**Kick-off: fixed-wing reconnaissance drone**

A regional forest service wants an unarmed drone to watch for fires and floods from tracks with no runway. Its own technicians will fly and repair it. We plan 60 a year, at a middle price: reliable, but not a showpiece.

**What it must do**
- Carry a steerable day and thermal camera head of 0.5 kg. It must look all round, and from 10° above the horizon to straight down, at 60°/s, with live pictures.
- Stay up for four hours.
- Weigh no more than 25 kg at take-off, the limit of the operating permit.
- Withstand a 4 g gust and fly at up to 35 m/s.

**Launch**
The service keeps its catapult. It pushes at 10 g and releases at 24 m/s. It grips four round spools of 14 mm diameter, two on each side and 285 mm apart lengthwise. Its arms adjust to the width of the hull.

**Landing**
The drone must come down in a clearing 60 m across, behind 5 m hedges, at no more than 7.5 m/s vertically. The cameras must be fit to fly again. It must still be possible to bring it down after the main electrical supply has failed.

**Transport and surroundings**
- Span up to 3.5 m.
- No item longer than 1.8 m when packed in a van.
- Outdoor use, in light rain and dust.
- Parts that get damaged must be replaceable with hand tools.

**Our means**
We have machining, sheet metal, woodworking, plastics forming, several kinds of printing, composite lay-up and electronics assembly. Suppliers cover casting, moulding, forging, extrusion, springs, textiles and coatings.

---

**What the limits say**

I size the structure for 24.5 kg, just under the permit. That is 240 N of weight. The catapult then pushes with 24.5 x 9.81 x 10 = 2,400 N, or 600 N on each spool.

Release at 24 m/s should leave a fifth in hand over the stall, so the stall must lie below 20 m/s. With a lift coefficient of 1.3, this needs 0.75 m² of wing. With rounded tips, a span of 3,000 mm and a chord of 280 mm give 0.80 m² and a stall at 19.4 m/s.

**Fuel or batteries**

Assume a lift-to-drag ratio of 10, a speed of 25 m/s and a propeller efficiency of 0.65. Cruise then takes 24 N x 25 m/s / 0.65 = 0.92 kW. Four hours on batteries would need about 15 kg of cells and break the mass limit. A 40 cm³ flat-twin two-stroke of 2.4 kW does it on petrol. The tank holds about 3.4 litres, or 2.5 kg. At 0.5 kg/kWh, and with the generator's share, that is about five hours.

**Coming down in a clearing**

A skid landing needs about 50 m to glide down from the hedge at 1:10, and nearly as much again to slide. A parachute needs no run. A 12 m² canopy with a drag coefficient of 0.8 lets 24.5 kg down at 6.4 m/s.

The cameras look out of the belly, so the belly must not meet the ground. I hang the drone from its belly and land it on its back, with a cushion drawn out of the wing fairing. It is drawn in that attitude, with z pointing towards the belly. The tail surfaces lean 38° towards the belly, so they too end up clear of the ground.

**Engine behind, batteries in front**

A nose engine would help the balance, but would blow oil and exhaust over the camera port. I choose a pusher. About 2.4 kg then sits 750 mm behind the balance point. Some 3.7 kg of batteries, 470 mm ahead of it, answer that and run the cameras and radio. The tank lies near the balance point, under the parachute bay. This leaves the bay only 40 mm deep, so a bulged door covers the pack and costs some drag.

**A wing that comes apart**

The wing parts 600 mm from the middle on each side. A 24.9 mm tube joins the spars, with a 6 mm locating pin and one lock screw. Each outer panel is about 1.05 m long with its joiner.

For the gust I take 480 N on each half of the wing: 220 N at 1,000 mm, 80 N at 1,290 mm, and the other 180 N spread over the centre section. At the wing blocks, 45 mm from the middle, that bends the spar with 210 + 100 + 50 = 360 N m. A 28 x 1.6 mm tube has a section modulus of 829 mm³ and would see 434 MPa. Aluminium 7075-T6 yields near 500 MPa, only 1.15 times as much, and a wing that flies over people must bear 1.5 times this load unbroken. The centre spar's wall is therefore 2.5 mm. That gives 1,174 mm³ and 307 MPa, for 0.2 kg more. Its ends are bored out to 25 mm for the joiners. Where that bore begins, 445 mm from the middle, 193 N m on 785 mm³ make 246 MPa. At the joint the joiner alone carries 143 N m, or 208 MPa. Foam cores under 1 mm polycarbonate skins hold the section.

**Opening the parachute without fail**

A servo turns a hook that is concentric with its shaft, so the door's pull cannot turn it. A spring plunger then throws the door with 41 N, falling to 17 N over 45 mm. The door draws a pilot chute, and that draws the canopy. A backup battery feeds the latch if the main supply dies.

At 15 g the three risers carry 3,600 N together, 1,900 N of it at the rear eye. When that riser pulls aft, it acts 18 mm above the cleat's screws, and the cleat heels on an edge 7 mm below them. Each of the two M5 screws takes 1,900 x 25 / 7 / 2 = 3.4 kN, or 240 MPa. Class 8.8 screws yield at 640 MPa and hold that. The cleats bolt to 6 mm aluminium frames, which spread the pull into the longerons and the skin.

**Getting the camera out and back**

A fixed head would stand in the airstream and be exposed in handling. Mine rises 118 mm on two 8 mm rods, driven by a stepper with a self-locking 2 mm screw. When it is out, the yoke clears the skin by 5 mm and can turn all round. A slip ring passes the leads.

The moving mass is about 1.2 kg, up to 143 mm from the rods. With weight, wind and a friction of 0.15 in the 35 mm bushings, the screw needs about 35 N at full reach and less when stowed. It gives 60 N. Stowed, the carriage lies on a cross bar, which takes the parachute shock instead of the screw.

**Control surfaces**

At 35 m/s and full deflection an aileron needs about 750 Pa x 0.017 m² x 0.052 m x 0.3 = 0.2 N m. Each tail surface carries about 750 Pa x 0.040 m² x 0.8 = 24 N close to its pivot; even 15 mm off, that is 0.36 N m. Every servo gives 1 N m. Arms of equal length make each surface follow its servo one to one.

**Making 60 a year**

- **Fuselage:** six half shells. Laid-up laminate would be lighter, but means 360 hand lay-ups a year. Injection moulds would never pay. I vacuum-form PC-ABS, 1.25 mm thick, with draft from the seam. The nose cap is too pointed to form, so it is printed.
- **Covers, tips, fins and bay parts:** sintered PA12. It needs no tools and allows bosses and slots where the neighbours want them.
- **Frames:** laser-cut. They are aluminium where cleats pull, and plywood at the rear frame and firewall.
- **Wing skins:** cut flat and rolled hot, because the section is constant.
- **Bought:** engine, generator, servos, cameras, gimbal motors, radio, autopilot and textiles.

**Wires, fuel and access**

The loom runs along one wall through lined frame slots, and grommets pass the firewall. Keyed plugs part the leads at the nose, wing root and panels. With the wing off, a cover in the drone's back reaches the tank stopper and radio. A hatch in the belly reaches the servo board.

Assembly starts with a skeleton of frames and longerons, fitted with tank, lift and shelf. The main shells are bonded over it. Firewall, tail, engine and batteries follow, then the nose and the wing. The nose comes off with four screws once its plug is drawn through the camera port.

**Check against the brief**

- **Camera head:** travel met, as pan is endless and tilt runs from 10° above the horizon to straight down. The motors are rated for 60°/s, but the wind's moment on the head must be worked out against the pan motor's 0.2 N m. The view aft above the horizon is missed, because the bay door stands in the way. Looking past it takes a longer lift and a deeper hull; will the service accept turning the drone instead? Steadiness in flight and the video link are to be tested. The head has no rubber mounts of its own.
- **Four hours:** about five by estimate; to be tested.
- **25 kg:** to be weighed. The estimate is 20.2 kg dry and 22.7 kg fuelled, but it may well come out near 24.6 kg. The margin is thin, and the centre spar's 2.5 mm wall takes 0.2 kg of it.
- **4 g gust:** to be confirmed by a load test. By calculation the spar's root stays below typical yield by a factor of 1.6, without help from the skins.
- **35 m/s:** servo torque met; the speed itself and flutter to be tested, as the surfaces have no mass balance.
- **Catapult:** spool size and pitch met at 14 and 285 mm, and release is at 1.24 times the stall speed. The front lug blocks push on a frame. The rear pair pull on their bonds, so they need a load test.
- **Landing:** 6.4 m/s by estimate, of 7.5 allowed; shock and drift to be tested. In a 5 m/s wind, a descent from 60 m drifts 47 m, so the autopilot opens the canopy at 60 m, and upwind of the clearing's middle by 9.4 m for each m/s of wind. The run and height lost while it fills must be measured and added. It finds the wind from its airspeed and its speed over the ground.
- **Loss of main supply:** met by the backup battery, which feeds autopilot, servos and latch. The radio is dead by then, so the autopilot is set to stop the engine and open the door by itself. A head that is out then stays out: 1.2 kg at 15 g puts 180 N on a screw rated for 60 N. The lift needs a backup feed or a lock, which isn't in the model yet.
- **Span and packing:** met, at 3.0 m and 1.62 m with the propeller on.
- **Rain and dust:** servos and switches are sealed; the whole is to be tested. The camera port is open and faces the sky after landing, so it still needs a lid, or sealed electronics beneath.
- **Repair:** met for tips, propeller and small fin, which are screwed on, and for the ailerons, which the tips hold in place. The tail fins come off once a pin pressed through each lever is driven out; that must be tried with hand tools. The bonded shells are not quick to change. There the brief is missed, but they carry load between the frames; will the service accept patching them on site and replacing them at our works?
- **Cost:** not costed.

Two more weak spots are mine. Static stability is only about 4 to 6% of the chord by estimate. The small fin on the back touches first, and an upright propeller blade clears its tip level by only 16 mm, so soft soil can cost a propeller. The balance point must be measured before the first flight, and the small fin made deeper or broader at its tip.

**Open points**

- **Aft view and shells:** the model that follows has neither the longer lift and deeper hull nor shells that come off quickly. The service must answer before release, as a no would change the hull.

design.py (build123d, millimetres) builds the pieces and their assembly, and ends with product, the parts list, where each made piece names the folder of its shop programs. Its other words: bodies: what moves as one, the first standing still; joins: how the copies of a body hold; joints: a tree, each at 0 in the pose drawn; stops: copies that meet at the end of a range; loops: pins that close a linkage; couples: gears, screws, belts and cables; springs: their two ends; cables: drawn only; order: each copy with the way it comes from, and how far; show: about six seconds of the product at work; beside: lies by the product; yearly: how many are made in a year; spec: the ratings, loads, sizes and flows of such a product; drives: what moves each axis; tools: tool points with their payload; balances: it walks, flies, swims or balances; unit: two parts of one bought reducer or screw. Part 1 of 5:

FILE: design.py
"""Fixed-wing reconnaissance drone, on its back after a parachute landing.

x runs aft from the wing's leading edge, z is up as it lies (the belly), and the right wing points to -y.
"""

import math
from bisect import bisect
from functools import cache

from build123d import *


RIGHT, LEFT = SIDES = (-1, 1)
GLUE, BEARING_PRESS, SQUEEZE = 0.1, 0.015, 0.6  # bond line, and interferences of bearings and of rubber
PLY = 6  # plate for the frames and the firewall
ADD, CUT, COMMON = Mode.ADD, Mode.SUBTRACT, Mode.INTERSECT

SHELL, WALL = 1.25, 1.4  # the formed halves, and the printed covers
BOND, RELIEF = 0.16, 0.3  # a formed wall varies on its flats, so what is glued into it seats on the shoulders
SEAT = SHELL + BOND
PARTING = 234  # seam between the shell halves
LEAN = 0.03  # draft on each side of the seam
HULL = [  # x, half width, bottom, top, widest line, fullness above and below it
    (-616, 9, 255, 275, 265, 2, 2),
    (-602, 25, 241, 297, 261, 2, 2),
    (-570, 49, 219, 320, 248, 2.4, 2),
    (-530, 71, 194, 335, PARTING, 3.1, 2),
    (-420, 105, 148, 345, PARTING, 4.4, 2.2),
    (-330, 114, 135, 346, PARTING, 5, 2.5),
    (-265, 114, 137, 345, PARTING, 4.7, 2.8),
    (-205, 112, 145, 338, PARTING, 3.9, 3.5),
    (-155, 110, 152, 330, PARTING, 3.6, 4.6),
    (290, 110, 152, 330, PARTING, 3.6, 4.6),
    (450, 105, 152, 330, PARTING, 3.4, 4.6),
    (560, 100, 148, 326, PARTING, 3.2, 4.6),
    (665, 94, 145, 319, PARTING, 3, 4.8),
    (830, 85, 147, 302, PARTING, 2.7, 4.8),
]
NOSE_TIP = HULL[0][0]
CAP_SEAM = -514  # the nose is too pointed to form, so its cap is a piece of its own
NOSE_SEAM, TAIL_SEAM = -135, 430
COWL_END, COWL_SWEEP, TAIL_END = 698, 40, 770
CAP_SPIGOT, RING_AHEAD, RING_BEHIND, RING_WALL, LEDGE_WALL = 16, 18, 14, 2.5, 3.2
SEAM_ANGLES = (35, 145, 215, 325)
SEAM_TAPE = (20, 1)  # glass tape, laid wet behind the seam as two halves are closed
PORT_X, PORT_LENGTH, PORT_WIDTH, PORT_RIM, PORT_DEPTH_Z = -370, 244, 150, 2, 328
NOSE_WINDOW_X, NOSE_WINDOW, WINDOW_SEAT, WINDOW_SCREW_X = -591, (38, 24, 2), 4, 14
PITOT_D, PITOT_Z = 10, HULL[0][4]
STATIC_X, STATIC_D, FITTING_ANGLE = -90, 1.5, 12  # static ports; they and the switches lie well off the launch lugs' line

# ---- Frames and what they carry
FRONT_FRAME_X, WING_FRAME_X, BAY_FRAME_X = NOSE_SEAM + RING_BEHIND, 32, 224
REAR_FRAME_X, FIREWALL_X = TAIL_SEAM - RING_AHEAD - PLY, 659
LONGERON_D, LONGERON_WALL = 10, 1
LONGERON_LENGTH = REAR_FRAME_X + PLY - FRONT_FRAME_X
LONGERONS = [(side * y, z) for side in SIDES for y, z in ((84, 180), (86, 267))]
LOOM_Y, LOOM_Z, LOOM_SLOT, LINER, KEEL_SLOT_Z = 91, 224, (51, 17), 1.5, 178
BIG_WASHER = (5.3, 15, 0, 1.2)  # DIN 9021 M5, on both faces of the plywood at each end of a stay
STAYS, STAY_D = [(side * y, z) for side in SIDES for y, z in ((62, 168), (58, 292))], 8
STAY_LENGTH = FIREWALL_X - REAR_FRAME_X - PLY - 2 * BIG_WASHER[3]
CLEAT, CLEAT_HOLE_X, CLEAT_HOLE_Y, CLEAT_SCREW_Y = (24, 110, 14), 16, 45, 24
EYE, EYE_PITCH, EYE_HOLE, EYE_HOLE_Z = (12, 44, 20), 30, 9, 11
WING_CLEAT_Z = 165
TANK_WIDTH, TANK_HEIGHT, TANK_Z, TANK_WALL, TANK_EDGE, TANK_MOUTH, TANK_PAD = 150, 94, 224, 3, 18, 25, 8
TANK_FRONT, TANK_REAR = FRONT_FRAME_X + PLY + TANK_PAD, BAY_FRAME_X - TANK_PAD
TANK_COLLAR, FOAM_FREE = 2, 1.5  # foam pads are half as thick again as their gap
SHELF_Z, SHELF_THICK, SHELF_WIDTH = 279, 5, 156
SHELF_TOP = SHELF_Z + SHELF_THICK
SHELF_FRONT_TAB, SHELF_REAR_TAB = (68, 14), (40, 30)  # y, width
MAIN_BATTERY, MAIN_BATTERY_AT, MAIN_BATTERY_HOLES = (74, 90, 62), (-513, 264), (34, 40)
NOSE_PLUG_X, NOSE_SOCKET = -484, (14, 10)
BATTERY_PAD, BATTERY_PAD_AT = (50, 12), (-430, 252)  # length, height; x, z
SIDE_BATTERY, SIDE_BATTERY_AT, SIDE_BATTERY_HOLES = (200, 94, 38), (-360, 253), (170, 76)  # the hybrid's store, in the nose for balance
CHEEK, CHEEK_SCREW_XS, CHEEK_EDGE = 3, (10, 34), 5
BACKUP_BATTERY, BACKUP_X, BACKUP_Y, STRAP_WIDTH = (66, 38, 20), 302, -17, 16
RADIO, RADIO_X, RADIO_HOLES = (76, 50, 20), 366, (52, 36)
AUTOPILOT, AUTOPILOT_X, DAMPER = (72, 46, 18), -164, 5
IGNITION, IGNITION_Z, IGNITION_HOLES = (44, 56, 24), 173, 68  # it lies crosswise, clear of the washers that shake with the engine
BOARD, SPACER, BOARD_HOLE_IN = 1.6, 8, 5
POWER_BOARD, POWER_BOARD_Z = (124, 100), 246
SERVO_BOARD, SERVO_BOARD_X = (64, 100), 370
POWER_PLUGS = {"battery": (-50, -26), "feed": (-50, 0), "generator": (-50, 24), "radio": (-30, 42), "lift": (-26, -42),
               "autopilot": (4, -42), "switch": (-42, -42), "gimbal": (52, -22), "nose camera": (52, 2),
               "lift sensors": (32, -42)}  # places on the boards
SERVO_PLUGS = {"feed": (-8, 42), "autopilot": (-26, 22), "backup": (-4, -42), "stop": (10, 42), "ignition": (13, -43),
               "door latch": (-26, -2), "right aileron": (-26, -14), "left aileron": (-26, -26),
               "right tail fin": (26, -24), "throttle": (26, 0), "left tail fin": (26, 24), "switch": (-17, -43)}
GNSS_X, GNSS_D, GNSS_HIGH = -50, 44, 12
SERVICE_FRONT, SERVICE_REAR, SERVICE_WIDTH, SERVICE_SCREW_XS = 246, 364, 104, (292, 346)  # reaches the tank's stopper and the radio
VENT_AT, VENT_D, DRAINS, DRAIN_D = (320, -22), 8.2, ((290, 0), (350, 0)), 4

# ---- Parachute bay, hatch and outside fittings
BAY_FRONT, BAY_REAR, BAY_WIDTH, BAY_CORNERS = -110, 266, 140, (6, 30)
BAY_FLOOR, BAY_WALL = 288, 2
BAY_STRAPS, BAY_STRAP = (46, 141), (14, 126, 1.5)
BAY_PLINTH_X, BAY_PLINTH = 192, (74, 84, 4)
HARNESS_CLEAT_Z = BAY_FLOOR - CLEAT[2] / 2
DOOR_HEIGHT, DOOR_WALL, DOOR_PLAY, DOOR_TONGUE = 88, 1.2, 1.5, (5.5, 18, 3)
TONGUE_Y, TONGUE_Z, TONGUE_LEAD = 17, 318, 1.5
DOOR_HEEL_X, DOOR_FOOT, CUSHION_LINE_X = 254, (20, 5, 3), -50  # the foot: length, reach, toe
RISER_WAY = (20, 12)
EJECTOR_AT, EJECTOR_PIN, EJECTOR_STROKE, PISTON = (13, 42), (6, 70), 45, (16, 9)  # its place is on the rear cleat
EJECTOR_SPRING, SPRING_FITTED, SPRING_FREE = (14, 1.2, 19), 79, 112  # outside, wire, coils: 41 N shut and 17 N out
HATCH_FRONT, HATCH_REAR, HATCH_WIDTH, HATCH_CORNER, HATCH_LAP = 282, 465, 130, 12, 7
STUB_X, STUB_Y, STUB_LEAN, STUB_D, STUB_LENGTH, STUB_SEAT = 384, 50, 24, 14, 96, 4
BLISTER_X, BLISTER_Y, BLISTER_LENGTH, BLISTER_R = 352, 44, 92, 13
FILLER_X, FILLER_Y = 318, -44
WHIP_X, WHIP_Y, WHIP_LENGTH = 680, 33, 108
LUG_XS, LUG_ANGLE, LUG, LUG_HOLES, SPOOL_D, SPOOL_HIGH = (-83, 202), 37, (40, 16, 3), 28, 14, 9
LATCH_X, LATCH_Y, LATCH_THICK, LATCH_WIDTH, LATCH_SLOT = 290, 48, 3, 9, 7
LATCH_LEGS = ((46, 45), (30, 32))  # length, lean from upright
LATCH_SHUT, CATCH_R, CATCH_LEAN, CATCH_PIN, CATCH_PLATE = 22, 34, 10, (3, 12), (50, 12, 2)
HOOK_RADII, HOOK_LEAN = (36, 43), 20

CHORD, INCIDENCE, WING_Z, SKIN = 280, 4, 130, 1
FOIL = [  # corners of a 14% section with 2% camber, each with its radius
    (CHORD, 1.1, 0), (85, 15.5, 600), (22, 13.5, 80), (0, 4.5, 7), (0, -6.5, 8),
    (26, -20, 100), (74, -24.9, 470), (155, -24.2, 600), (CHORD, -1.1, 0),
]
BELLY, BACK = 1, -1  # the wing's two faces
JOINT_Y, JOINT_GAP = 600, 0.75
TIP_Y = 1150  # the rolled skin ends where the tip starts to curve
TIP = [(TIP_Y, 0, 280), (1200, 3, 280), (1260, 15, 280), (1320, 36, 280), (1380, 63, 278),  # y, leading and trailing edge
       (1430, 94, 275), (1470, 132, 271), (1492, 170, 266), (1500, 200, 260)]
TIP_WALL, TIP_END_WALL, TIP_PLUG, TIP_WEB, TIP_SCREWS = 1.2, 2, 14, (104, 1400), (40, 170)
SPAR, SPAR_D, SPAR_END = (84, -5), 28, 1290
CENTRE_SPAR_WALL, OUTER_SPAR_WALL, SOCKET_D, SOCKET_DEPTH = 2.5, 1.4, 25, 155
JOINER_D, JOINER_BORE, JOINER_LENGTH, JOINER_LEAD, LOCK_Y = 24.9, 21.4, 300, (1, 4), 540
WING_PIN, WING_PLUG, PLUG_SIZE = (190, -4), (135, -5), (20, 12)
RIB_END, EDGE_STRIP_END, LEAD_CHANNEL = 252, 276, (117, 0, 16)  # the channel: station, height, width
BLOCK_WIDTH, BOLT_SEAT_Z, POST_Z, POST_D, SLEEVE_D = 26, 134, 146, 16, 10
WING_WASHER = (6.4, 18, 0, 1.6)  # DIN 9021 M6
POST_LENGTH = WING_CLEAT_Z - CLEAT[2] / 2 - POST_Z
WING_BOLT_XS = (WING_FRAME_X + PLY + CLEAT_HOLE_X, BAY_FRAME_X - CLEAT_HOLE_X)
WING_LEAD_X, GNSS_LEAD_X = 135, -14
BUNG, PAD_Y, PAD_SIZE = (117, -123), 290, (34, 32, 3)
AILERON_IN, AILERON_OUT, AILERON_GAP, AILERON_CHORD, AILERON_WALL = 983, 1320, 3, 52, 1
AILERON_LENGTH = AILERON_OUT - AILERON_IN - 2 * AILERON_GAP
CORES = {"Centre": (CLEAT_HOLE_Y + BLOCK_WIDTH / 2, LOCK_Y - 10), "Outer": (JOINT_Y + 40, AILERON_IN - PLY)}  # from y, to y
COVE, COVE_SPAR = 224, (214, 218)
HORN_Y, HORN_THICK, HORN_ROOT = 1060, 3, (8, 26)
AILERON_SERVO, SERVO_RIB_YS, SERVO_RIB_WIDTH = (150, -4.5), (1009, 1081), 16
SERVO_HATCH, SERVO_HATCH_LAP, SERVO_HATCH_SCREWS = (105, 178), 5, (111, 172)
HINGE_PIN, BUSH_D, BUSH_FLANGE = (3, 24), 6, 1.8
FAIRING_Z, FAIRING_WALL, FAIRING_FLANGE, BOLT_WAY = 165, 1.4, 2, 20
CUSHION_X, CUSHION_MOUTH, CUSHION_TIES = -62, (70, 56), [(30, side * 18) for side in SIDES]
LID_LAP, LID_LUG_Y, LID_LUG_THICK, LID_LOOP_Z, LID_LOOP_HOLE = 5, 42, 4, 102, 4
LID_PIN, LID_PIN_EYE = (2.5, 16, 110), 5  # wire, radius and angle of its curve; radius of its eye
FAIRING = [(-125, 24, 18), (-100, 50, 49), (-68, 66, 65), (-34, 77, 73), (15, 84, 78),  # x, half width, depth
           (90, 84, 77), (180, 72, 58), (250, 44, 32)]

# ---- Tail
FIN_X, FIN_Y, FIN_Z, FIN_DIHEDRAL = 715, 124, 220, 38
FIN_SET = {RIGHT: -11, LEFT: 0}
FIN = [(0, -93, 120), (192, -4, 120), (242, 20, 120), (257, 30, 118), (265, 46, 113), (269, 62, 104)]  # span, leading and trailing edge
FIN_THICKNESS, FIN_WALL, FIN_SOCKET, FIN_PIN_S, CROSS_PIN = 0.1, 1.1, 70, 20, (3, 16)
FIN_ROOT = [(-1.5, -97, 93, 28), (-72, -205, 93, 38)]  # span, leading and trailing edge, thickness
SHAFT_D, FIN_TUBE_D, FIN_TUBE_LENGTH, FIN_SPACER, LEVER_THICK = 8, 19, 58, 2, 8
LEVER_S = FIN_TUBE_LENGTH + 2 * FIN_SPACER + LEVER_THICK
TAIL_SERVO_N = 48
DORSAL = [(0, 372, 494), (152, 556, 604)]  # depth, leading and trailing edge
DORSAL_FOOT, DORSAL_SCREW_XS, DORSAL_SCREW_Y = (380, 450, 44, 3), (392, 439), 16  # from x, to x, width, thickness

# ---- Servos and pushrods: the standard case of 40 x 20, with holes at 48 x 10
SERVO, SERVO_HOLES, SERVO_OFFSET, SERVO_BELOW, SERVO_TAB, SERVO_FACE = (40, 20, 37), (48, 10), 10, 27, 2.5, 17
LONG_ARM, SHORT_ARM, DISC_HOLES = 28, 18, 14
BRACKET, BRACKET_LENGTH, BRACKET_HIGH, BRACKET_TOP, BRACKET_FOOT = 3, 62, 25, 14, 20
BRACKET_HOLES, BRACKET_HOLE_Z = 44, 10
ROD_D, ROD_THREAD, ROD_END_WIDTH, ROD_END_LENGTH, ROD_START, ROD_PLAY = 3.6, 14, 7, 19, 9, 0.15

# ---- Engine
CRANK_Z, SHIELD, MOUNT_SQUARE = 245, 0.5, 70
STANDOFF_D, STANDOFF_LENGTH, ENGINE_PLATE = 10, 94, 4
ISOLATOR_D, ISOLATOR, ISOLATOR_COLLAR, ISOLATOR_BORE, MOUNT_WASHER = 24, 7.5, 12, 8, (5.3, 25, 0, 1.5)
ISOLATOR_X = FIREWALL_X + PLY + SHIELD
ENGINE_PLATE_X = ISOLATOR_X + ISOLATOR + MOUNT_WASHER[3] + STANDOFF_LENGTH
ENGINE_X = ENGINE_PLATE_X + ENGINE_PLATE
ENGINE_HOLES, STATOR_HOLES, FILTER_Y = 32, 37, -58
STATOR_BORE, ENGINE_SPIGOT, PILOT_RING, PILOT_PLAY = 55, 22, 4, 0.04
CYLINDER_X, EXHAUST_Z, MUFFLER_Y, MUFFLER_D, MUFFLER_HOLES = 34, 28, 50, 40, 28
THROTTLE_X, THROTTLE_Y, THROTTLE_Z, THROTTLE_SERVO_Z = 75, 18, 45, 285
DRIVER_X, DRIVER_FACE = 146, 202
PROP_D, PROP_PITCH, PROP_SET = 457, 330, 12
HUB_D, HUB_THICK, PROP_BORE, PROP_CIRCLE, PROP_HOLE_D, PROP_WASHER = 44, 20, 10, 29, 4.2, 4
BLADE = [  # radius, chord, thickness, land at the edges
    (HUB_D / 2, 32, HUB_THICK, HUB_THICK), (45, 35, 13, 7), (70, 40, 8.5, 1.8), (110, 42, 6, 1.2), (150, 38, 4.8, 1.2),
    (190, 29, 3.6, 1.2), (215, 20, 2.8, 1.2), (PROP_D / 2, 11, 2.2, 1.2),
]

# ---- Camera
DRUM_D, DRUM_LENGTH, DRUM_WALL, DRUM_Z, PAN_X = 80, 160, 2, 282, -368
DRUM_FLAT, DRUM_GAP, DRUM_CAP, DRUM_SCREW_R, CAMERA_SHELF = 34, 7, 3, 33, -21
DAY_CAMERA, THERMAL_CAMERA = (32, 50, 34), (-28, 38, 28)  # x, width, window
CAMERA_HOLES, WINDOW = 24, 1.5
SHELF_HALF, CONTROLLER, CONTROLLER_X = 28, (8, 36, 30), -1
YOKE_WIDTH, YOKE_BASE, YOKE_ARM, YOKE_HEAD, YOKE_SCREW_Y = 36, 8, 6, 44, 11
YOKE_Z, YOKE_HALF = DRUM_Z - DRUM_D / 2 - 1 - YOKE_BASE, DRUM_LENGTH / 2 + DRUM_GAP
PAN_MOTOR, TILT_MOTOR = (50, 34, 17, 12), (40, 20, 14, 10)  # diameter, height, radius of the stator's and the rotor's holes
LIFT_X, GUIDE_Y, GUIDE_D, LIFT_BOTTOM, LIFT_TOP = -225, 33, 8, 157, 323
LIFT_PLATE, LIFT_WIDTH, LIFT_NOSE, LIFT_SCREW_YS = 6, 90, 20, (-34, 0, 34)
STEPPER, STEPPER_HIGH, STEPPER_HOLES, LEAD = 35, 20, 26, 2  # NEMA 14
CARRIAGE, BUSHING_D, BUSHING_HOLES, SLIP_RING_D, NUT_D, NUT_CIRCLE = 8, 15, 24, 12.5, 10, 16
CARRIAGE_Z = YOKE_Z - PAN_MOTOR[1] - CARRIAGE
LIFT_TRAVEL = LIFT_TOP - LIFT_PLATE - CARRIAGE_Z - CARRIAGE
REST_X, REST_D, SENSOR_X, SENSOR = -389, 10, LIFT_X + 4, (4, 25)
CARRIAGE_HALF, SENSOR_GAP = LIFT_WIDTH / 2 - 1, 0.3  # the sensors are set to the aluminium carriage with a feeler as they are bonded
REST_Z, SENSOR_ZS = CARRIAGE_Z - REST_D / 2, (CARRIAGE_Z + 3, CARRIAGE_Z + 3 + LIFT_TRAVEL)

# ---- Cloth on the ground: pairs of points on its near and far edge
CANOPY = [((440, 990), (470, 1100)), ((470, 800), (700, 1350)), ((680, 570), (960, 1470)), ((1040, 310), (1260, 1730)),
          ((1340, 130), (1800, 1940)), ((1800, -10), (2300, 1790)), ((2150, -170), (2830, 1540)), ((2400, -350), (3080, 1000)),
          ((2700, -230), (3150, 420)), ((2960, -60), (3040, 40))]
CUSHION = [((-440, -10), (-425, 80)), ((-370, -130), (-335, 65)), ((-340, -330), (-250, 30)), ((-320, -450), (-170, -10)),
           ((-150, -555), (-80, -20)), ((-20, -575), (10, -20)), ((70, -610), (100, -60))]
CANOPY_HIGH, CUSHION_HIGH, CLOTH = 195, 112, 0.4
DOOR_PLACE = Pos(440, 350, 0) * Rot(0, 0, -12)
PILOT_CHUTE = [((820, 900), (830, 960)), ((900, 800), (960, 1080)), ((1040, 760), (1120, 1080)), ((1200, 820), (1230, 940))]
PILOT_HIGH, LID_AT, LID_PIN_AT = 30, (170, 170), (110, 230)
RISER = 1350  # three equal risers hang it level under their meeting point


# ======== Sections ========
def blend(rows, x):
    """The row at x, on smooth curves that pass through the given rows and never overshoot them."""
    k = min(max(bisect([row[0] for row in rows], x) - 1, 0), len(rows) - 2)
    step = rows[k + 1][0] - rows[k][0]
    t = (x - rows[k][0]) / step

    def rate(j, i):
        j = min(max(j, 0), len(rows) - 2)
        return (rows[j + 1][i] - rows[j][i]) / (rows[j + 1][0] - rows[j][0])

    def slope(j, i):
        before, after = rate(j - 1, i), rate(j, i)
        return step * 2 * before * after / (before + after) if before * after > 0 else 0

    return [(1 + 2 * t) * (1 - t) ** 2 * rows[k][i] + t * (1 - t) ** 2 * slope(k, i)
            + t * t * (3 - 2 * t) * rows[k + 1][i] + t * t * (t - 1) * slope(k + 1, i) for i in range(1, len(rows[0]))]


def steps(start, end, count):
    return [start + (end - start) * k / count for k in range(count + 1)]


def polar(radius, angle):
    return Vector(radius * math.cos(math.radians(angle)), radius * math.sin(math.radians(angle)))


def facing(point, normal, x=(1, 0, 0)):
    """A place at the point, with z along the normal and x as near to the given one as it can be."""
    normal, x = Vector(normal).normalized(), Vector(x)
    return Plane(point, x - normal * x.dot(normal), normal).location


@cache
def hull_row(x, inset):
    width, bottom, top, mid, above, below = blend(HULL, x)
    depth = [inset * math.hypot(1, b - a) for a, b in zip(blend(HULL, x - 0.5), blend(HULL, x + 0.5))]
    return width - depth[0], bottom + depth[1], top - depth[2], mid, above, below


def oval(angle, fullness):
    way = polar(1, angle)
    return way * (abs(way.X) ** fullness + abs(way.Y) ** fullness) ** (-1 / fullness)


def hull_point(x, angle, inset=0, relief=0):
    width, bottom, top, mid, above, below = hull_row(x, inset + relief * polar(1, 2 * angle).X ** 2)
    high, point = (top - mid, oval(angle, above)) if 0 <= angle <= 180 else (mid - bottom, oval(angle, below))
    return Vector(x, (width - LEAN * abs(high * point.Y)) * point.X, mid + high * point.Y)


def hull_arch(x, half, inset, relief):
    """The upper (1) or lower (-1) half of a section."""
    points = [hull_point(x, half * angle, inset, relief) for angle in steps(0, 180, 20)]
    pace = abs(points[1].Z - points[0].Z)
    return Edge.make_spline(points, [Vector(0, -LEAN, half) * pace, Vector(0, -LEAN, -half) * pace], parameters=list(range(21)), scale=False)


def hull_section(x, inset=0, half=0, past=0, relief=0):
    if not half:
        return Wire([hull_arch(x, 1, inset, relief), hull_arch(x, -1, inset, relief)])
    arch = hull_arch(x, half, inset, relief)
    skirt = [arch @ 1 + Vector(0, -LEAN, -half) * past, arch @ 0 + Vector(0, LEAN, -half) * past] if past else []
    return Wire([arch, *Wire.make_polygon([arch @ 1, *skirt, arch @ 0], close=False).edges()])


@cache
def hull(start, end, inset=0, half=0, past=0, relief=0):
    """The fuselage between two stations, less the inset all round; a half reaches past the seam."""
    if start < CAP_SEAM - 40:
        stations = [start + (end - start) * t ** 1.7 for t in steps(0, 1, 12)]
    elif hull_row(start, 0) == hull_row(end, 0):
        stations = [start, end]
    else:
        stations = steps(start, end, max(round((end - start) / (11 if end < 0 else 22)), 3))
    return Solid.make_loft([hull_section(x, inset, half, past, relief) for x in stations])


def on_hull(x, angle):
    """A place on the outside of the fuselage, with z pointing out."""
    around = hull_point(x, angle + 0.2) - hull_point(x, angle - 0.2)
    along = hull_point(x + 0.5, angle) - hull_point(x - 0.5, angle)
    return facing(hull_point(x, angle), around.cross(along))


def solve(falling, low, high):
    """Where a falling function passes zero."""
    for _ in range(30):
        middle = (low + high) / 2
        low, high = (middle, high) if falling(middle) > 0 else (low, middle)
    return low


def on_belly(x, y, half=1):
    return on_hull(x, half * solve(lambda angle: hull_point(x, half * angle).Y - y, 1, 179))


@cache
def foil_bends():
    """Centre, radius, first angle and turn of each bend of the wing's section."""
    bends = []
    for before, (u, v, radius), after in zip(FOIL, FOIL[1:], FOIL[2:]):
        heading = math.degrees(math.atan2(v - before[1], u - before[0]))
        turn = (math.degrees(math.atan2(after[1] - v, after[0] - u)) - heading) % 360
        start = Vector(u, v) - polar(radius * math.tan(math.radians(turn / 2)), heading)
        bends.append((start + polar(radius, heading + 90), radius, heading - 90, turn))
    return bends


@cache
def foil_edges(inset=0, until=CHORD):
    """From the trailing edge along the belly face, round the nose and back."""
    bends = foil_bends()
    arcs = [[centre + polar(radius - inset, first + turn * t) for t in (0, 0.5, 1)] for centre, radius, first, turn in bends]
    ways = polar(1, bends[0][2] - 90), polar(1, bends[-1][2] + bends[-1][3] + 90)
    ends = [point + way * ((until - point.X) / way.X) for point, way in zip((arcs[0][0], arcs[-1][2]), ways)]
    edges, last = [], ends[0]
    for arc in arcs:
        edges += [Edge.make_line(last, arc[0]), Edge.make_three_point_arc(*arc)]
        last = arc[2]
    return [*edges, Edge.make_line(last, ends[1])]


@cache
def foil_line(inset=0, until=CHORD):
    return Wire(foil_edges(inset, until))


def half_foil(inset, face, until=CHORD):
    """The edges of one face, which ends in the middle of the nose."""
    edges = foil_edges(inset, until)
    nose = edges[6]
    seam = nose @ 0.5 + Vector(0, face * GLUE / 2)
    return [*edges[:6], Edge.make_line(nose @ 0, seam)] if face == BELLY else [Edge.make_line(seam, nose @ 1), *edges[7:]]


@cache
def foil(inset=0, until=CHORD):
    line = foil_line(inset, until)
    return Face(Wire([*line.edges(), Edge.make_line(line @ 1, line @ 0)]))


@cache
def foil_run(u, face):
    """How far round the skin, from 0 to 1, a station on one face lies."""
    line = foil_line(SKIN / 2)
    return solve(lambda t: face * ((line @ t).X - u), *((0, 0.49) if face == BELLY else (0.5, 1)))


def on_foil(u, y, face):
    """A place on the outside of the wing, in the wing's own axes."""
    line, run = foil_line(SKIN / 2), foil_run(u, face)
    point, way = line @ run, line % run
    return facing((point.X, y, point.Y), (way.Y, 0, -way.X)) * Pos(0, 0, SKIN / 2)


def tip_section(y, inset=0):
    nose, tail = blend(TIP, y)
    size = (tail - nose) / CHORD
    until = CHORD - 22 * inset / size
    runs = [0.494 * (1 - (1 - t) ** 2.2) for t in steps(0, 1, 16)] + [0.494 + 0.506 * t ** 2.2 for t in steps(0, 1, 16)[1:]]
    line, points = foil_line(inset / size, until), []
    for run in runs:
        point = line @ run
        land = FOIL[0][1] * (1 - size) * point.X / CHORD * (1 if run < 0.494 else -1)
        points.append(Vector(nose + point.X * size, y, point.Y * size + land))
    return Wire([Edge.make_spline(points, parameters=runs), Edge.make_line(points[-1], points[0])])


def fin_section(span, nose, tail, thickness, inset=0):
    """A symmetric section in the plane z = span, with a trailing edge 1 mm thick."""
    nose, tail, thickness = nose + 3 * inset, tail - 9 * inset, thickness - 2 * inset
    points = []
    for run in steps(1, -1, 12):
        t = run * run
        half = 5 * thickness * (0.2969 * abs(run) - 0.126 * t - 0.3516 * t ** 2 + 0.2843 * t ** 3 - 0.1036 * t ** 4) + t / 2
        points.append(Vector(nose + t * (tail - nose), math.copysign(half, run), span))
    return Wire([Edge.make_spline(points, parameters=list(range(13))), Edge.make_line(points[-1], points[0])])


def peg(places, diameter, low, high, mode=CUT):
    """A hole or a boss along z of each place, in the part that is being built."""
    with Locations(*[place * Pos(0, 0, (low + high) / 2) for place in places]):
        Cylinder(diameter / 2, high - low, mode=mode)


def block(xs, ys, zs, mode=ADD):
    """A box between limits, in the part that is being built."""
    with Locations(tuple(sum(pair) / 2 for pair in (xs, ys, zs))):
        Box(*(abs(b - a) for a, b in (xs, ys, zs)), mode=mode)


def grid(width, height):
    return [Pos(a * width / 2, b * height / 2) for a in SIDES for b in SIDES]


def ring_of(radius, count, first=0):
    return [Pos(polar(radius, first + 360 * k / count)) for k in range(count)]


# ======== Places ========
HERE = [Location()]
FLIP = Rot(180, 0, 0)
ALONG_X, ALONG_Y = Rot(0, 90, 0), Rot(-90, 0, 0)
WING = Pos(0, 0, WING_Z) * Rot(0, -INCIDENCE, 0)
ENGINE = Pos(ENGINE_X, 0, CRANK_Z)
DRUM = Pos(PAN_X, 0, DRUM_Z)
KEEL_Z = hull_row(0, 0)[1]


def across(x):
    """The plane of a frame: its x and y are the product's y and z."""
    return Plane.YZ.offset(x).location


def rib_at(y):
    return WING * Plane.XZ.offset(-y).location


def fin_frame(side):
    """z runs out along the fin's pivot, x aft."""
    lean = polar(1, FIN_DIHEDRAL)
    return facing((FIN_X, side * FIN_Y, FIN_Z), (0, side * lean.X, lean.Y))


class Linkage:
    """A servo and a lever with equal arms, joined by a pushrod. The faces of both arms lie in the plane."""

    def __init__(self, plane, servo, pivot, arm, angle, case):
        heading = math.degrees(math.atan2(pivot[1] - servo[1], pivot[0] - servo[0]))
        distance = math.dist(servo, pivot)
        self.plane, self.pivot = plane, plane * Pos(*pivot)
        self.servo = plane * Pos(*servo, -SERVO_FACE) * Rot(0, 0, case)
        self.arm = plane * Pos(*servo, -SERVO_FACE) * Rot(0, 0, angle)
        self.lever = self.pivot * Rot(0, 0, angle)
        self.eyes = [plane * Pos(Vector(centre) + polar(arm, angle)) * Rot(0, 0, heading + turn) for centre, turn in ((servo, 0), (pivot, 180))]
        self.length = round(distance) - 2 * ROD_START
        self.rod = self.eyes[0] * Pos((distance - self.length) / 2, 0, ROD_PLAY + ROD_END_WIDTH / 2) * ALONG_X


WEDGE = [math.degrees(math.atan2(FOIL[k][1] - FOIL[j][1], FOIL[k][0] - FOIL[j][0])) for k, j in ((0, 1), (-1, -2))]
AILERON_SET, AILERON_TAPER = sum(WEDGE) / 2, (WEDGE[1] - WEDGE[0]) / 2
HINGE = Vector(CHORD, 0) - polar(AILERON_CHORD, AILERON_SET)


def aileron_link(side):
    plane = WING * facing((0, side * (HORN_Y + HORN_THICK / 2), 0), (0, side, 0))
    return Linkage(plane, (AILERON_SERVO[0], -side * AILERON_SERVO[1]), (HINGE.X, -side * HINGE.Y), LONG_ARM, side * 90, 180)


def fin_link(side):
    servo = (REAR_FRAME_X + PLY + BRACKET_HIGH - FIN_X, side * TAIL_SERVO_N)
    return Linkage(fin_frame(side) * Pos(0, 0, -LEVER_S) * FLIP, servo, (0, 0), SHORT_ARM, side * 90 - FIN_SET[side], -side * 90)


AILERON_LINKS = [aileron_link(side) for side in SIDES]
FIN_LINKS = [fin_link(side) for side in SIDES]
THROTTLE_LINK = Linkage(Pos(0, THROTTLE_Y, 0) * ALONG_Y, (FIREWALL_X - BRACKET_HIGH, -THROTTLE_SERVO_Z),
                        (ENGINE_X + THROTTLE_X, -CRANK_Z - THROTTLE_Z), SHORT_ARM, -90, 90)
LINKS = [*AILERON_LINKS, *FIN_LINKS, THROTTLE_LINK]
EYES = [eye for link in LINKS for eye in link.eyes]
LATCH = Pos(LATCH_X, LATCH_Y, SHELF_TOP + BRACKET_HIGH) * ALONG_Y
CATCH = LATCH * Pos(polar(CATCH_R, -90 - CATCH_LEAN)) * Pos(0, 0, LATCH_THICK / 2)
DOOR_SHUT = Pos((BAY_FRONT + BAY_REAR) / 2, 0, BAY_FLOOR + BAY_WALL)
LATCH_SERVO = LATCH * Pos(0, 0, -SERVO_FACE)
LATCH_SCREWS = [LATCH * place * Pos(0, 0, LATCH_THICK) for place in ring_of(DISC_HOLES / 2, 2)]
SERVOS = [*(link.servo for link in LINKS), LATCH_SERVO]
SERVO_EARS = [Pos(SERVO_OFFSET, 0, SERVO_TAB) * place for place in grid(*SERVO_HOLES)]
WING_SERVO_SCREWS = [servo * ear for servo in SERVOS[:2] for ear in SERVO_EARS]
SERVO_SCREWS = [servo * ear for servo in SERVOS[2:] for ear in SERVO_EARS]
BRACKETS = [servo * Pos(SERVO_OFFSET, 0, 0) * Rot(0, 0, turn) for servo, turn in zip(SERVOS[2:], (180, 0, 0, 180))]
BRACKET_FEET = [bracket * Pos(side * BRACKET_HOLES / 2, -BRACKET_HIGH, BRACKET_HOLE_Z) * ALONG_Y for bracket in BRACKETS for side in SIDES]
BRACKET_SCREWS = [foot * Pos(0, 0, BRACKET) for foot in BRACKET_FEET]
BRACKET_NUTS = [foot * Pos(0, 0, -under) * FLIP for foot, under in zip(BRACKET_FEET, [PLY] * 4 + [PLY + SHIELD] * 2 + [SHELF_THICK] * 2)]

CAP_SCREWS = [on_belly(CAP_SEAM + CAP_SPIGOT / 2, side * 18) for side in SIDES]
NOSE_SCREWS = [on_hull(NOSE_SEAM - RING_AHEAD / 2, angle) for angle in SEAM_ANGLES]
TAIL_SCREWS = [on_hull(TAIL_SEAM + RING_AHEAD / 2, angle) for angle in SEAM_ANGLES]
HATCH_SCREWS = [on_belly(x, side * y) for x, y in ((HATCH_FRONT + HATCH_LAP, 18), (TAIL_SEAM - RING_AHEAD / 2, 40)) for side in SIDES]
SERVICE_SCREWS = [on_belly(x, side * (SERVICE_WIDTH / 2 - 5), -1) for x in SERVICE_SCREW_XS for side in SIDES]
DORSAL_HOLES = [on_belly(x, side * DORSAL_SCREW_Y, -1) for x in DORSAL_SCREW_XS for side in SIDES]
COVER_SCREWS = NOSE_SCREWS + TAIL_SCREWS + HATCH_SCREWS + SERVICE_SCREWS
COVER_INSERTS = [place * Pos(0, 0, -SEAT - RELIEF) for place in COVER_SCREWS + DORSAL_HOLES]
NOSE_WINDOW_PLACE = on_belly(NOSE_WINDOW_X, 0)
WINDOW_SCREW = NOSE_WINDOW_PLACE * Pos(WINDOW_SCREW_X, 0, NOSE_WINDOW[2] - WINDOW_SEAT)
PITOT = Pos(NOSE_TIP, 0, PITOT_Z) * Rot(0, -90, 0)
STATIC_PORTS = [on_hull(STATIC_X, angle) for angle in (180 - FITTING_ANGLE, FITTING_ANGLE)]
MAIN_BATTERY_PLACE = Pos(MAIN_BATTERY_AT[0], 0, MAIN_BATTERY_AT[1] - MAIN_BATTERY[2] / 2)
MAIN_BATTERY_TAPS = [facing((0, side * MAIN_BATTERY[1] / 2, MAIN_BATTERY[2] / 2), (0, side, 0)) * hole for side in SIDES for hole in grid(*MAIN_BATTERY_HOLES)]
MAIN_BATTERY_SCREWS = [MAIN_BATTERY_PLACE * tap * Pos(0, 0, CHEEK) for tap in MAIN_BATTERY_TAPS]
NOSE_COUPLING = Pos(NOSE_PLUG_X, 0, MAIN_BATTERY_AT[1] + MAIN_BATTERY[2] / 2)
LUGS = [on_hull(x, angle) * Rot(0, 0, turn) for x in LUG_XS for angle, turn in ((180 - LUG_ANGLE, 180), (LUG_ANGLE, 0))]
LUG_BOLTS = [lug * place for lug in LUGS for place in ring_of(LUG_HOLES / 2, 2)]
STUBS = [Pos(on_belly(STUB_X, side * STUB_Y).position) * Rot(-side * STUB_LEAN, 0, 0) * Pos(0, 0, STUB_SEAT) for side in SIDES]
FILLER = on_belly(FILLER_X, FILLER_Y) * Pos(0, 0, 0.5)
WHIP = on_belly(WHIP_X, WHIP_Y)
STOP_SWITCH, MAIN_SWITCH, CHARGE_SOCKET = (on_hull(x, FITTING_ANGLE) for x in (310, 335, 360))
VENT = on_belly(*VENT_AT, -1)

CLEATS = [Pos(WING_FRAME_X + PLY, 0, WING_CLEAT_Z), Pos(BAY_FRAME_X, 0, WING_CLEAT_Z) * Rot(0, 0, 180),
          Pos(FRONT_FRAME_X + PLY, 0, HARNESS_CLEAT_Z), Pos(BAY_FRAME_X + PLY, 0, HARNESS_CLEAT_Z)]
CLEAT_SCREWS = [cleat * Pos(-PLY, side * CLEAT_SCREW_Y, 0) * Rot(0, -90, 0) for cleat in CLEATS for side in SIDES]
HARNESS_EYES = [CLEATS[k] * Pos(CLEAT_HOLE_X, y, CLEAT[2] / 2) for k, y in ((2, -EYE_PITCH), (2, EYE_PITCH), (3, 0))]
EYE_BOLT_HOLES = [Pos(0, side * EYE_PITCH / 2, EYE[2]) for side in SIDES]
EYE_BOLTS = [eye * hole for eye in HARNESS_EYES for hole in EYE_BOLT_HOLES]
EJECTOR = CLEATS[3] * Pos(*EJECTOR_AT, -CLEAT[2] / 2)
SLEEVE_EARS, SLEEVE_FLANGE = [Pos(side * 7, -12) for side in SIDES], 4
SLEEVE_SCREWS = [EJECTOR * ear * Pos(0, 0, -SLEEVE_FLANGE) * FLIP for ear in SLEEVE_EARS]
WING_BOLTS = [Pos(x, side * CLEAT_HOLE_Y, BOLT_SEAT_Z) * FLIP for x in WING_BOLT_XS for side in SIDES]
WING_POSTS = [Pos(x, side * CLEAT_HOLE_Y, POST_Z) for x in WING_BOLT_XS for side in SIDES]
POWER_BOARD_PLACE = facing((FRONT_FRAME_X - SPACER, 0, POWER_BOARD_Z), (-1, 0, 0), (0, -1, 0))
SERVO_BOARD_PLACE = Pos(SERVO_BOARD_X, 0, SHELF_TOP + SPACER)
BOARD_HOLES = [board * hole for board, (width, height) in ((POWER_BOARD_PLACE, POWER_BOARD), (SERVO_BOARD_PLACE, SERVO_BOARD))
               for hole in grid(width - 2 * BOARD_HOLE_IN, height - 2 * BOARD_HOLE_IN)]
BOARD_SCREWS = [hole * Pos(0, 0, BOARD) for hole in BOARD_HOLES]
BOARD_NUTS = [hole * Pos(0, 0, -SPACER - SHELF_THICK) * FLIP for hole in BOARD_HOLES[4:]]
LINERS = [*(across(x + PLY) * Pos(LOOM_Y, LOOM_Z) * Rot(0, 0, 90) for x in (FRONT_FRAME_X, WING_FRAME_X, BAY_FRAME_X)),
          across(FRONT_FRAME_X + PLY) * Pos(0, KEEL_SLOT_Z), across(FRONT_FRAME_X + PLY) * Pos(-LOOM_Y, LOOM_Z) * Rot(0, 0, 90)]
STAY_PLACES = [across(REAR_FRAME_X + PLY + BIG_WASHER[3]) * Pos(*stay) for stay in STAYS]
STAY_WASHERS = [*(across(REAR_FRAME_X) * Pos(*stay) * FLIP for stay in STAYS),
                *(across(x) * Pos(*stay) for x in (ISOLATOR_X, REAR_FRAME_X + PLY, FIREWALL_X - BIG_WASHER[3]) for stay in STAYS)]
RADIO_SCREWS = [Pos(RADIO_X, 0, SHELF_TOP) * hole for hole in grid(*RADIO_HOLES)]
IGNITION_PLACE = facing((FIREWALL_X, 0, IGNITION_Z), (-1, 0, 0), (0, 0, 1))
IGNITION_SCREWS = [IGNITION_PLACE * Pos(0, side * IGNITION_HOLES / 2, 3) for side in SIDES]

LOCK_SCREWS = [WING * Pos(SPAR[0], side * LOCK_Y, SPAR[1] - SPAR_D / 2) * FLIP for side in SIDES]
AILERONS = [rib_at(side * (AILERON_IN + AILERON_OUT) / 2) * Pos(HINGE) * Rot(0, 0, AILERON_SET) * Rot(90 + side * 90, 0, 0) for side in SIDES]
HINGE_PINS = [aileron * Rot(turn, 0, 0) * Pos(0, 0, AILERON_LENGTH / 2 - 14) for aileron in AILERONS for turn in (180, 0)]
HINGE_BUSHES = [aileron * Rot(turn, 0, 0) * Pos(0, 0, -AILERON_LENGTH / 2 - AILERON_GAP) for aileron in AILERONS for turn in (0, 180)]
SERVO_HATCH_SCREWS_AT = [WING * on_foil(u, side * y, BACK) for side in SIDES for u in SERVO_HATCH_SCREWS for y in SERVO_RIB_YS]
TIP_SCREW_Y, TIP_SCREW_HOLE = TIP_Y - TIP_PLUG / 2, 3.2
TIP_SCREWS_AT = [WING * on_foil(u, side * TIP_SCREW_Y, BACK) for side in SIDES for u in TIP_SCREWS]
ROOT_COUPLING = Pos(WING_LEAD_X, 0, KEEL_Z)

FINS = [fin_frame(side) * Rot(0, 0, FIN_SET[side]) for side in SIDES]
FIN_HOLES, FIN_HOLE_D = [facing((FIN_X, side * 88, 191.5), (0, side, 0)) for side in SIDES], 30
FIN_TUBES = [fin_frame(side) * Pos(0, 0, -FIN_SPACER - FIN_TUBE_LENGTH) for side in SIDES]
FIN_BEARINGS = [tube * seat for tube in FIN_TUBES for seat in (Pos(0, 0, 5) * FLIP, Pos(0, 0, FIN_TUBE_LENGTH - 5))]
FIN_SPACERS = [fin * Pos(0, 0, s) for fin in FINS for s in (LEVER_THICK - LEVER_S, -FIN_SPACER)]
FIN_PINS = [fin * Pos(0, -CROSS_PIN[1] / 2, FIN_PIN_S) * ALONG_Y for fin in FINS]
LEVER_PINS = [fin * Pos(-CROSS_PIN[1] / 2, 0, LEVER_THICK / 2 - LEVER_S) * ALONG_X for fin in FINS]
DORSAL_SCREWS = [hole * Pos(0, 0, DORSAL_FOOT[3]) for hole in DORSAL_HOLES]

MOUNTS = [across(ISOLATOR_X) * Pos(0, CRANK_Z) * corner for corner in grid(MOUNT_SQUARE, MOUNT_SQUARE)]
ISOLATORS = [*MOUNTS, *(mount * Pos(0, 0, -PLY - SHIELD) * FLIP for mount in MOUNTS)]
MOUNT_WASHERS = [isolator * Pos(0, 0, ISOLATOR) for isolator in ISOLATORS]
STANDOFFS, MOUNT_BOLTS = ([washer * Pos(0, 0, MOUNT_WASHER[3]) for washer in washers] for washers in (MOUNT_WASHERS[:4], MOUNT_WASHERS[4:]))
ENGINE_PLATE_PLACE = across(ENGINE_PLATE_X) * Pos(0, CRANK_Z)
PLATE_SCREWS = [ENGINE_PLATE_PLACE * corner * Pos(0, 0, ENGINE_PLATE) for corner in grid(MOUNT_SQUARE, MOUNT_SQUARE)]
ENGINE_SCREWS = [ENGINE_PLATE_PLACE * corner * Pos(0, 0, -PILOT_RING) * FLIP for corner in grid(ENGINE_HOLES, ENGINE_HOLES)]
STATOR_SCREWS = [ENGINE_PLATE_PLACE * hole * Pos(0, 0, ENGINE_PLATE) for hole in ring_of(STATOR_HOLES, 4)]
FILTER = ENGINE_PLATE_PLACE * Pos(FILTER_Y, 0)
EXHAUST_HOLES = [Pos(CYLINDER_X + end * MUFFLER_HOLES / 2, side * MUFFLER_Y, EXHAUST_Z) for side in SIDES for end in SIDES]
MUFFLER_SCREWS = [ENGINE * hole * Pos(0, 0, MUFFLER_D - 2) for hole in EXHAUST_HOLES]
CRANK = across(ENGINE_X) * Pos(0, CRANK_Z) * Rot(0, 0, -PROP_SET)
PROPELLER = CRANK * Pos(0, 0, DRIVER_FACE + HUB_THICK / 2)
PROP_HOLES = ring_of(PROP_CIRCLE / 2, 4, 45)
PROP_BOLTS = [PROPELLER * hole * Pos(0, 0, HUB_THICK / 2 + PROP_WASHER) for hole in PROP_HOLES]

LIFT_BRACKETS = [Pos(LIFT_X, 0, LIFT_BOTTOM + LIFT_PLATE) * FLIP, Pos(LIFT_X, 0, LIFT_TOP - LIFT_PLATE)]
LIFT_SCREWS = [bracket * Pos(FRONT_FRAME_X + PLY - LIFT_X, y, LIFT_PLATE / 2) * ALONG_X for bracket in LIFT_BRACKETS for y in LIFT_SCREW_YS]
SIDE_BATTERIES = [facing((SIDE_BATTERY_AT[0], side * (LIFT_WIDTH / 2 + CHEEK), SIDE_BATTERY_AT[1]), (0, side, 0)) for side in SIDES]
SIDE_BATTERY_SCREWS = [battery * hole * Pos(0, 0, -CHEEK) * FLIP for battery in SIDE_BATTERIES for hole in grid(*SIDE_BATTERY_HOLES)]
CHEEK_ZS = (LIFT_BOTTOM + LIFT_PLATE / 2, LIFT_TOP - LIFT_PLATE / 2)
CHEEK_SCREWS = [facing((LIFT_X + x, side * (LIFT_WIDTH / 2 + CHEEK), z), (0, side, 0)) for side in SIDES for x in CHEEK_SCREW_XS for z in CHEEK_ZS]
REST_SCREWS = [facing((REST_X, side * (LIFT_WIDTH / 2 + CHEEK), REST_Z), (0, side, 0)) for side in SIDES]
LIFT_SENSORS = [Pos(SENSOR_X, CARRIAGE_HALF + SENSOR_GAP, z) * ALONG_Y for z in SENSOR_ZS]
BATTERY_PAD_Y = LIFT_WIDTH / 2 + CHEEK + SIDE_BATTERY[2]
BATTERY_PADS = [facing((BATTERY_PAD_AT[0], side * BATTERY_PAD_Y, BATTERY_PAD_AT[1] - side * BATTERY_PAD[1] / 2), (0, 0, side)) for side in SIDES]
STEPPER_PLACE = Pos(LIFT_X, 0, LIFT_BOTTOM + LIFT_PLATE)
STEPPER_SCREWS = [LIFT_BRACKETS[0] * hole * Pos(0, 0, 2.8) for hole in grid(STEPPER_HOLES, STEPPER_HOLES)]
GUIDE_SCREWS = [facing((LIFT_X, side * (GUIDE_Y + GUIDE_D / 2), z), (0, side, 0)) for z in CHEEK_ZS for side in SIDES]
NUT_HOLES = ring_of(NUT_CIRCLE / 2, 2)
NUT_SCREWS = [Pos(LIFT_X, 0, CARRIAGE_Z + CARRIAGE) * hole for hole in NUT_HOLES]
BUSHINGS = [Pos(LIFT_X, side * GUIDE_Y, CARRIAGE_Z) for side in SIDES]
BUSHING_SCREWS = [bushing * hole * Pos(0, 0, -5) * FLIP for bushing in BUSHINGS for hole in ring_of(BUSHING_HOLES / 2, 2)]

PAN_PLACE = Pos(PAN_X, 0, CARRIAGE_Z + CARRIAGE)
PAN_SCREWS = [Pos(PAN_X, 0, CARRIAGE_Z) * hole * FLIP for hole in ring_of(PAN_MOTOR[2], 4, 45)]
YOKE_SCREWS = [Pos(PAN_X, 0, YOKE_Z + YOKE_BASE - 3.2) * hole for hole in ring_of(PAN_MOTOR[3], 4, 45)]
YOKE_ARMS = [DRUM * facing((end * YOKE_HALF, 0, 0), (end, 0, 0), (0, end, 0)) for end in SIDES]
ARM_DROP = DRUM_Z - YOKE_Z - YOKE_BASE / 2
ARM_SCREWS = [arm * Pos(side * YOKE_SCREW_Y, -ARM_DROP, YOKE_ARM - 3.2) for arm in YOKE_ARMS for side in SIDES]
TILT_PLACE = YOKE_ARMS[0] * FLIP
TILT_SCREWS = [YOKE_ARMS[0] * hole * Pos(0, 0, YOKE_ARM - 3.2) for hole in ring_of(TILT_MOTOR[2], 4, 45)]
DRUM_FLOOR = TILT_MOTOR[1] - YOKE_HALF
DRUM_HOLES = [Plane.YZ.offset(DRUM_FLOOR + DRUM_CAP).location * hole for hole in ring_of(TILT_MOTOR[3], 4, 45)]
DRUM_CAP_HOLES = [Plane.YZ.offset(DRUM_LENGTH / 2).location * Pos(polar(DRUM_SCREW_R, angle)) for angle in (90, 180, 270)]
CAMERA_FEET = [Pos(x, side * CAMERA_HOLES / 2, CAMERA_SHELF - DRUM_CAP) * FLIP for x, _, _ in (DAY_CAMERA, THERMAL_CAMERA) for side in SIDES]


# ======== Fuselage ========
def shell(start, end, half):
    with BuildPart() as part:
        add(hull(start + BOND / 2, end - BOND / 2, 0, half))
        add(hull(start - 2, end + 2, SHELL, half, 2), mode=CUT)
        block((start - 1, end + 1), (-130, 130), (PARTING - BOND / 2, PARTING + BOND / 2), CUT)
    return part.part


def port_outline(more=0):
    with BuildSketch() as sketch:
        with Locations((PORT_X, 0)):
            Ellipse(PORT_LENGTH / 2 + more, PORT_WIDTH / 2 + more)
    return sketch.sketch


def bay_outline(more=0):
    with BuildSketch() as sketch:
        with Locations(((BAY_FRONT + BAY_REAR) / 2, 0)):
            Rectangle(BAY_REAR - BAY_FRONT + 2 * more, BAY_WIDTH + 2 * more)
        for end, radius in zip((0, -1), BAY_CORNERS):
            fillet(sketch.vertices().group_by(Axis.X)[end], radius + more)
    return sketch.sketch


def hatch_outline(more=0):
    with BuildSketch() as sketch:
        with Locations(((HATCH_FRONT + HATCH_REAR) / 2, 0)):
            RectangleRounded(HATCH_REAR - HATCH_FRONT + 2 * more, HATCH_WIDTH + 2 * more, HATCH_CORNER + more)
    return sketch.sketch


def service_outline(more=0):
    with BuildSketch() as sketch:
        with Locations(((SERVICE_FRONT + SERVICE_REAR) / 2, 0)):
            RectangleRounded(SERVICE_REAR - SERVICE_FRONT + 2 * more, SERVICE_WIDTH + 2 * more, HATCH_CORNER + more)
    return sketch.sketch


def latch_slot():
    with BuildSketch() as sketch:
        with Locations((LATCH_X - 26, LATCH_Y + LATCH_THICK / 2)):
            Rectangle(52, LATCH_SLOT)
    return sketch.sketch


def cowl_cut():
    """The upper tail shell ends in a peak over the engine mount."""
    with BuildSketch() as sketch:
        with BuildLine():
            edge = ThreePointArc((COWL_END - COWL_SWEEP, -115), (COWL_END, 0), (COWL_END - COWL_SWEEP, 115))
            Polyline(edge @ 1, (TAIL_END, 115), (TAIL_END, -115), edge @ 0)
        make_face()
    return sketch.sketch


def raised(sketch, low=PARTING - 5, high=400):
    """An outline seen from above, as an upright prism."""
    return Solid.extrude(sketch.face().moved(Pos(0, 0, low)), (0, 0, high - low))


def lowered(sketch):
    return raised(sketch, 0, PARTING + 5)


SHELLS = {  # first and last station, half, cut-outs, drilled holes with their diameters
    "upper nose": (CAP_SEAM, NOSE_SEAM, 1, [port_outline(PORT_RIM + GLUE)], [(CAP_SCREWS, 3.2), (NOSE_SCREWS[:2], 3.4)]),
    "lower nose": (CAP_SEAM, NOSE_SEAM, -1, [], [(NOSE_SCREWS[2:], 3.4)]),
    "upper main": (NOSE_SEAM, TAIL_SEAM, 1, [bay_outline(GLUE), hatch_outline(0.4), latch_slot()], [
        (LUG_BOLTS, 4.5), ([STOP_SWITCH, MAIN_SWITCH], 6.2), ([CHARGE_SOCKET], 8.2), (STATIC_PORTS, STATIC_D)]),
    "lower main": (NOSE_SEAM, TAIL_SEAM, -1, [service_outline(0.4)], [
        ([on_belly(x, side * CLEAT_HOLE_Y, -1) for x in WING_BOLT_XS for side in SIDES], POST_D + 1),
        ([on_belly(WING_LEAD_X, 0, -1)], 14), ([on_belly(GNSS_LEAD_X, 0, -1)], 7), (DORSAL_HOLES[:2], 3.4)]),
    "upper tail": (TAIL_SEAM, COWL_END + 4, 1, [hatch_outline(0.4), cowl_cut()], [(TAIL_SCREWS[:2], 3.4), ([WHIP], 6.2)]),
    "lower tail": (TAIL_SEAM, TAIL_END, -1, [], [(TAIL_SCREWS[2:] + DORSAL_HOLES[2:], 3.4), (FIN_HOLES, FIN_HOLE_D)]),
}


def make_half_shell(name):
    start, end, half, cut_outs, holes = SHELLS[name]
    with BuildPart() as part:
        add(shell(start, end, half))
        for outline in cut_outs:
            add(raised(outline) if half > 0 else lowered(outline), mode=CUT)
        for places, diameter in holes:
            peg(places, diameter, -3 - diameter * 0.8, 3 + diameter)
    return part.part


SEAM_TAPES = {  # from x, to x, and whether the hull tapers there, so that left and right differ
    "nose": (CAP_SEAM + CAP_SPIGOT + 1, NOSE_SEAM - RING_AHEAD - 1, True), "front": (FRONT_FRAME_X + PLY + 0.5, WING_FRAME_X - 0.5, False),
    "middle": (WING_FRAME_X + PLY + 0.5, BAY_FRAME_X - 0.5, False), "rear": (BAY_FRAME_X + PLY + 0.5, REAR_FRAME_X - 0.5, True),
    "tail": (TAIL_SEAM + RING_AHEAD + 1, FIREWALL_X - 0.5, True),
}


def seam_section(x):
    width, thickness = SEAM_TAPE
    outside = [hull_point(x, solve(lambda angle: z - hull_point(x, angle, SHELL).Z, -30, 30), SHELL) for z in steps(PARTING - width / 2, PARTING + width / 2, 4)]
    return Wire.make_polygon([*outside, *(point - Vector(0, thickness) for point in outside[::-1])])


@cache
def make_seam_tape(name, side=LEFT):
    start, end, tapers = SEAM_TAPES[name]
    with BuildPart() as part:
        add(Solid.make_loft([seam_section(x) for x in steps(start, end, round((end - start) / 11) if tapers else 1)]))
    return on_side(side, part.part)


def seam_tape_places(name):
    return [Pos(sum(SEAM_TAPES[name][:2]), 0, 0) * Rot(0, 0, 180), Location()]


def make_nose_cap():
    spigot_end, window = CAP_SEAM + CAP_SPIGOT, NOSE_WINDOW_PLACE
    with BuildPart() as fittings:  # camera seat and pitot boss
        with BuildSketch(Plane(window)):
            Ellipse(NOSE_WINDOW[0] / 2 + 2, NOSE_WINDOW[1] / 2 + 2)
        extrude(amount=-8)
        peg([window], 18, -20, -WINDOW_SEAT, ADD)
        peg([WINDOW_SCREW], 8, -12, -NOSE_WINDOW[2], ADD)
        peg([PITOT], PITOT_D + 5, -16, 0, ADD)
        add(hull(NOSE_TIP + 2, spigot_end + 8, 0.8), mode=COMMON)
    with BuildPart() as spigot:
        add(hull(CAP_SEAM - 8, CAP_SEAM - 0.5, 0.8))
        add(hull(CAP_SEAM - 4, spigot_end, SEAT + RELIEF))
        add(hull(CAP_SEAM - 9, spigot_end + 1, WALL + RING_WALL), mode=CUT)
        peg(CAP_SCREWS, 8, -11, -WALL - 1.5, ADD)
    with BuildPart() as part:
        add(hull(NOSE_TIP, CAP_SEAM))
        add(hull(NOSE_TIP + 6, CAP_SEAM + 2, WALL), mode=CUT)
        add(fittings.part)
        add(spigot.part)
        peg(CAP_SCREWS, 2.3, -12, 0)
        with BuildSketch(Plane(window).offset(3)):
            Ellipse(NOSE_WINDOW[0] / 2 + GLUE, NOSE_WINDOW[1] / 2 + GLUE)
        extrude(amount=-3 - WINDOW_SEAT, mode=CUT)
        peg([WINDOW_SCREW], 2.3, -13, 0)
        peg([window], 14.1, -22, 0)
        peg([PITOT], PITOT_D + GLUE, -18, 1)
    return part.part


def make_nose_window():
    with BuildPart() as part:
        with BuildSketch():
            Ellipse(NOSE_WINDOW[0] / 2, NOSE_WINDOW[1] / 2)
            with Locations((WINDOW_SCREW_X, 0)):
                Circle(1.6, mode=CUT)
        extrude(amount=NOSE_WINDOW[2])
    return part.part


PITOT_PROFILE = [(2, -26), (2, -16), (PITOT_D / 2, -16), (PITOT_D / 2, 0), (8, 0), (8, 1), (4, 4)]  # radius, z
PITOT_BORE = 2.5


def turned(profile, bore=0):
    """A round piece from its outer profile."""
    with BuildPart() as part:
        with BuildSketch(Plane.XZ):
            Polygon((bore / 2, profile[0][1]), *profile, (bore / 2, profile[-1][1]), align=None)
        revolve(axis=Axis.Z)
    return part.part


def make_pitot_tip():
    return turned(PITOT_PROFILE, PITOT_BORE)


def make_port_rim():
    start, end = PORT_X - PORT_LENGTH / 2 - 8, PORT_X + PORT_LENGTH / 2 + 8
    with BuildPart() as flange:
        add(raised(port_outline(PORT_RIM + 3), PORT_DEPTH_Z))
        add(hull(start, end, SEAT + RELIEF, 1), mode=COMMON)
    with BuildPart() as part:
        add(raised(port_outline(PORT_RIM), PORT_DEPTH_Z + 1))
        add(hull(start, end, 0, 1), mode=COMMON)
        add(flange.part)
        add(raised(port_outline()), mode=CUT)
    return part.part


def joint_ring(start, end, screws):
    with BuildPart() as part:
        add(hull(start, end, SEAT, relief=RELIEF))
        add(hull(start - 1, end + 1, WALL + RING_WALL), mode=CUT)
        peg(screws, 9, -WALL - 7, -WALL - 1, ADD)
        peg(screws, 4, -WALL - 8, 0)
    return part.part


def make_nose_ring():
    return joint_ring(NOSE_SEAM - RING_AHEAD, FRONT_FRAME_X, NOSE_SCREWS)


def make_tail_ring():
    return joint_ring(TAIL_SEAM - RING_AHEAD, TAIL_SEAM + RING_AHEAD, TAIL_SCREWS + HATCH_SCREWS[2:] + DORSAL_HOLES[2:])


def frame_outline(x):
    return Face(Plane.YZ.offset(x).to_local_coords(hull_section(x, SEAT, relief=RELIEF)))


def seen_from_aft(places):
    return [(place.position.Y, place.position.Z) for place in places]
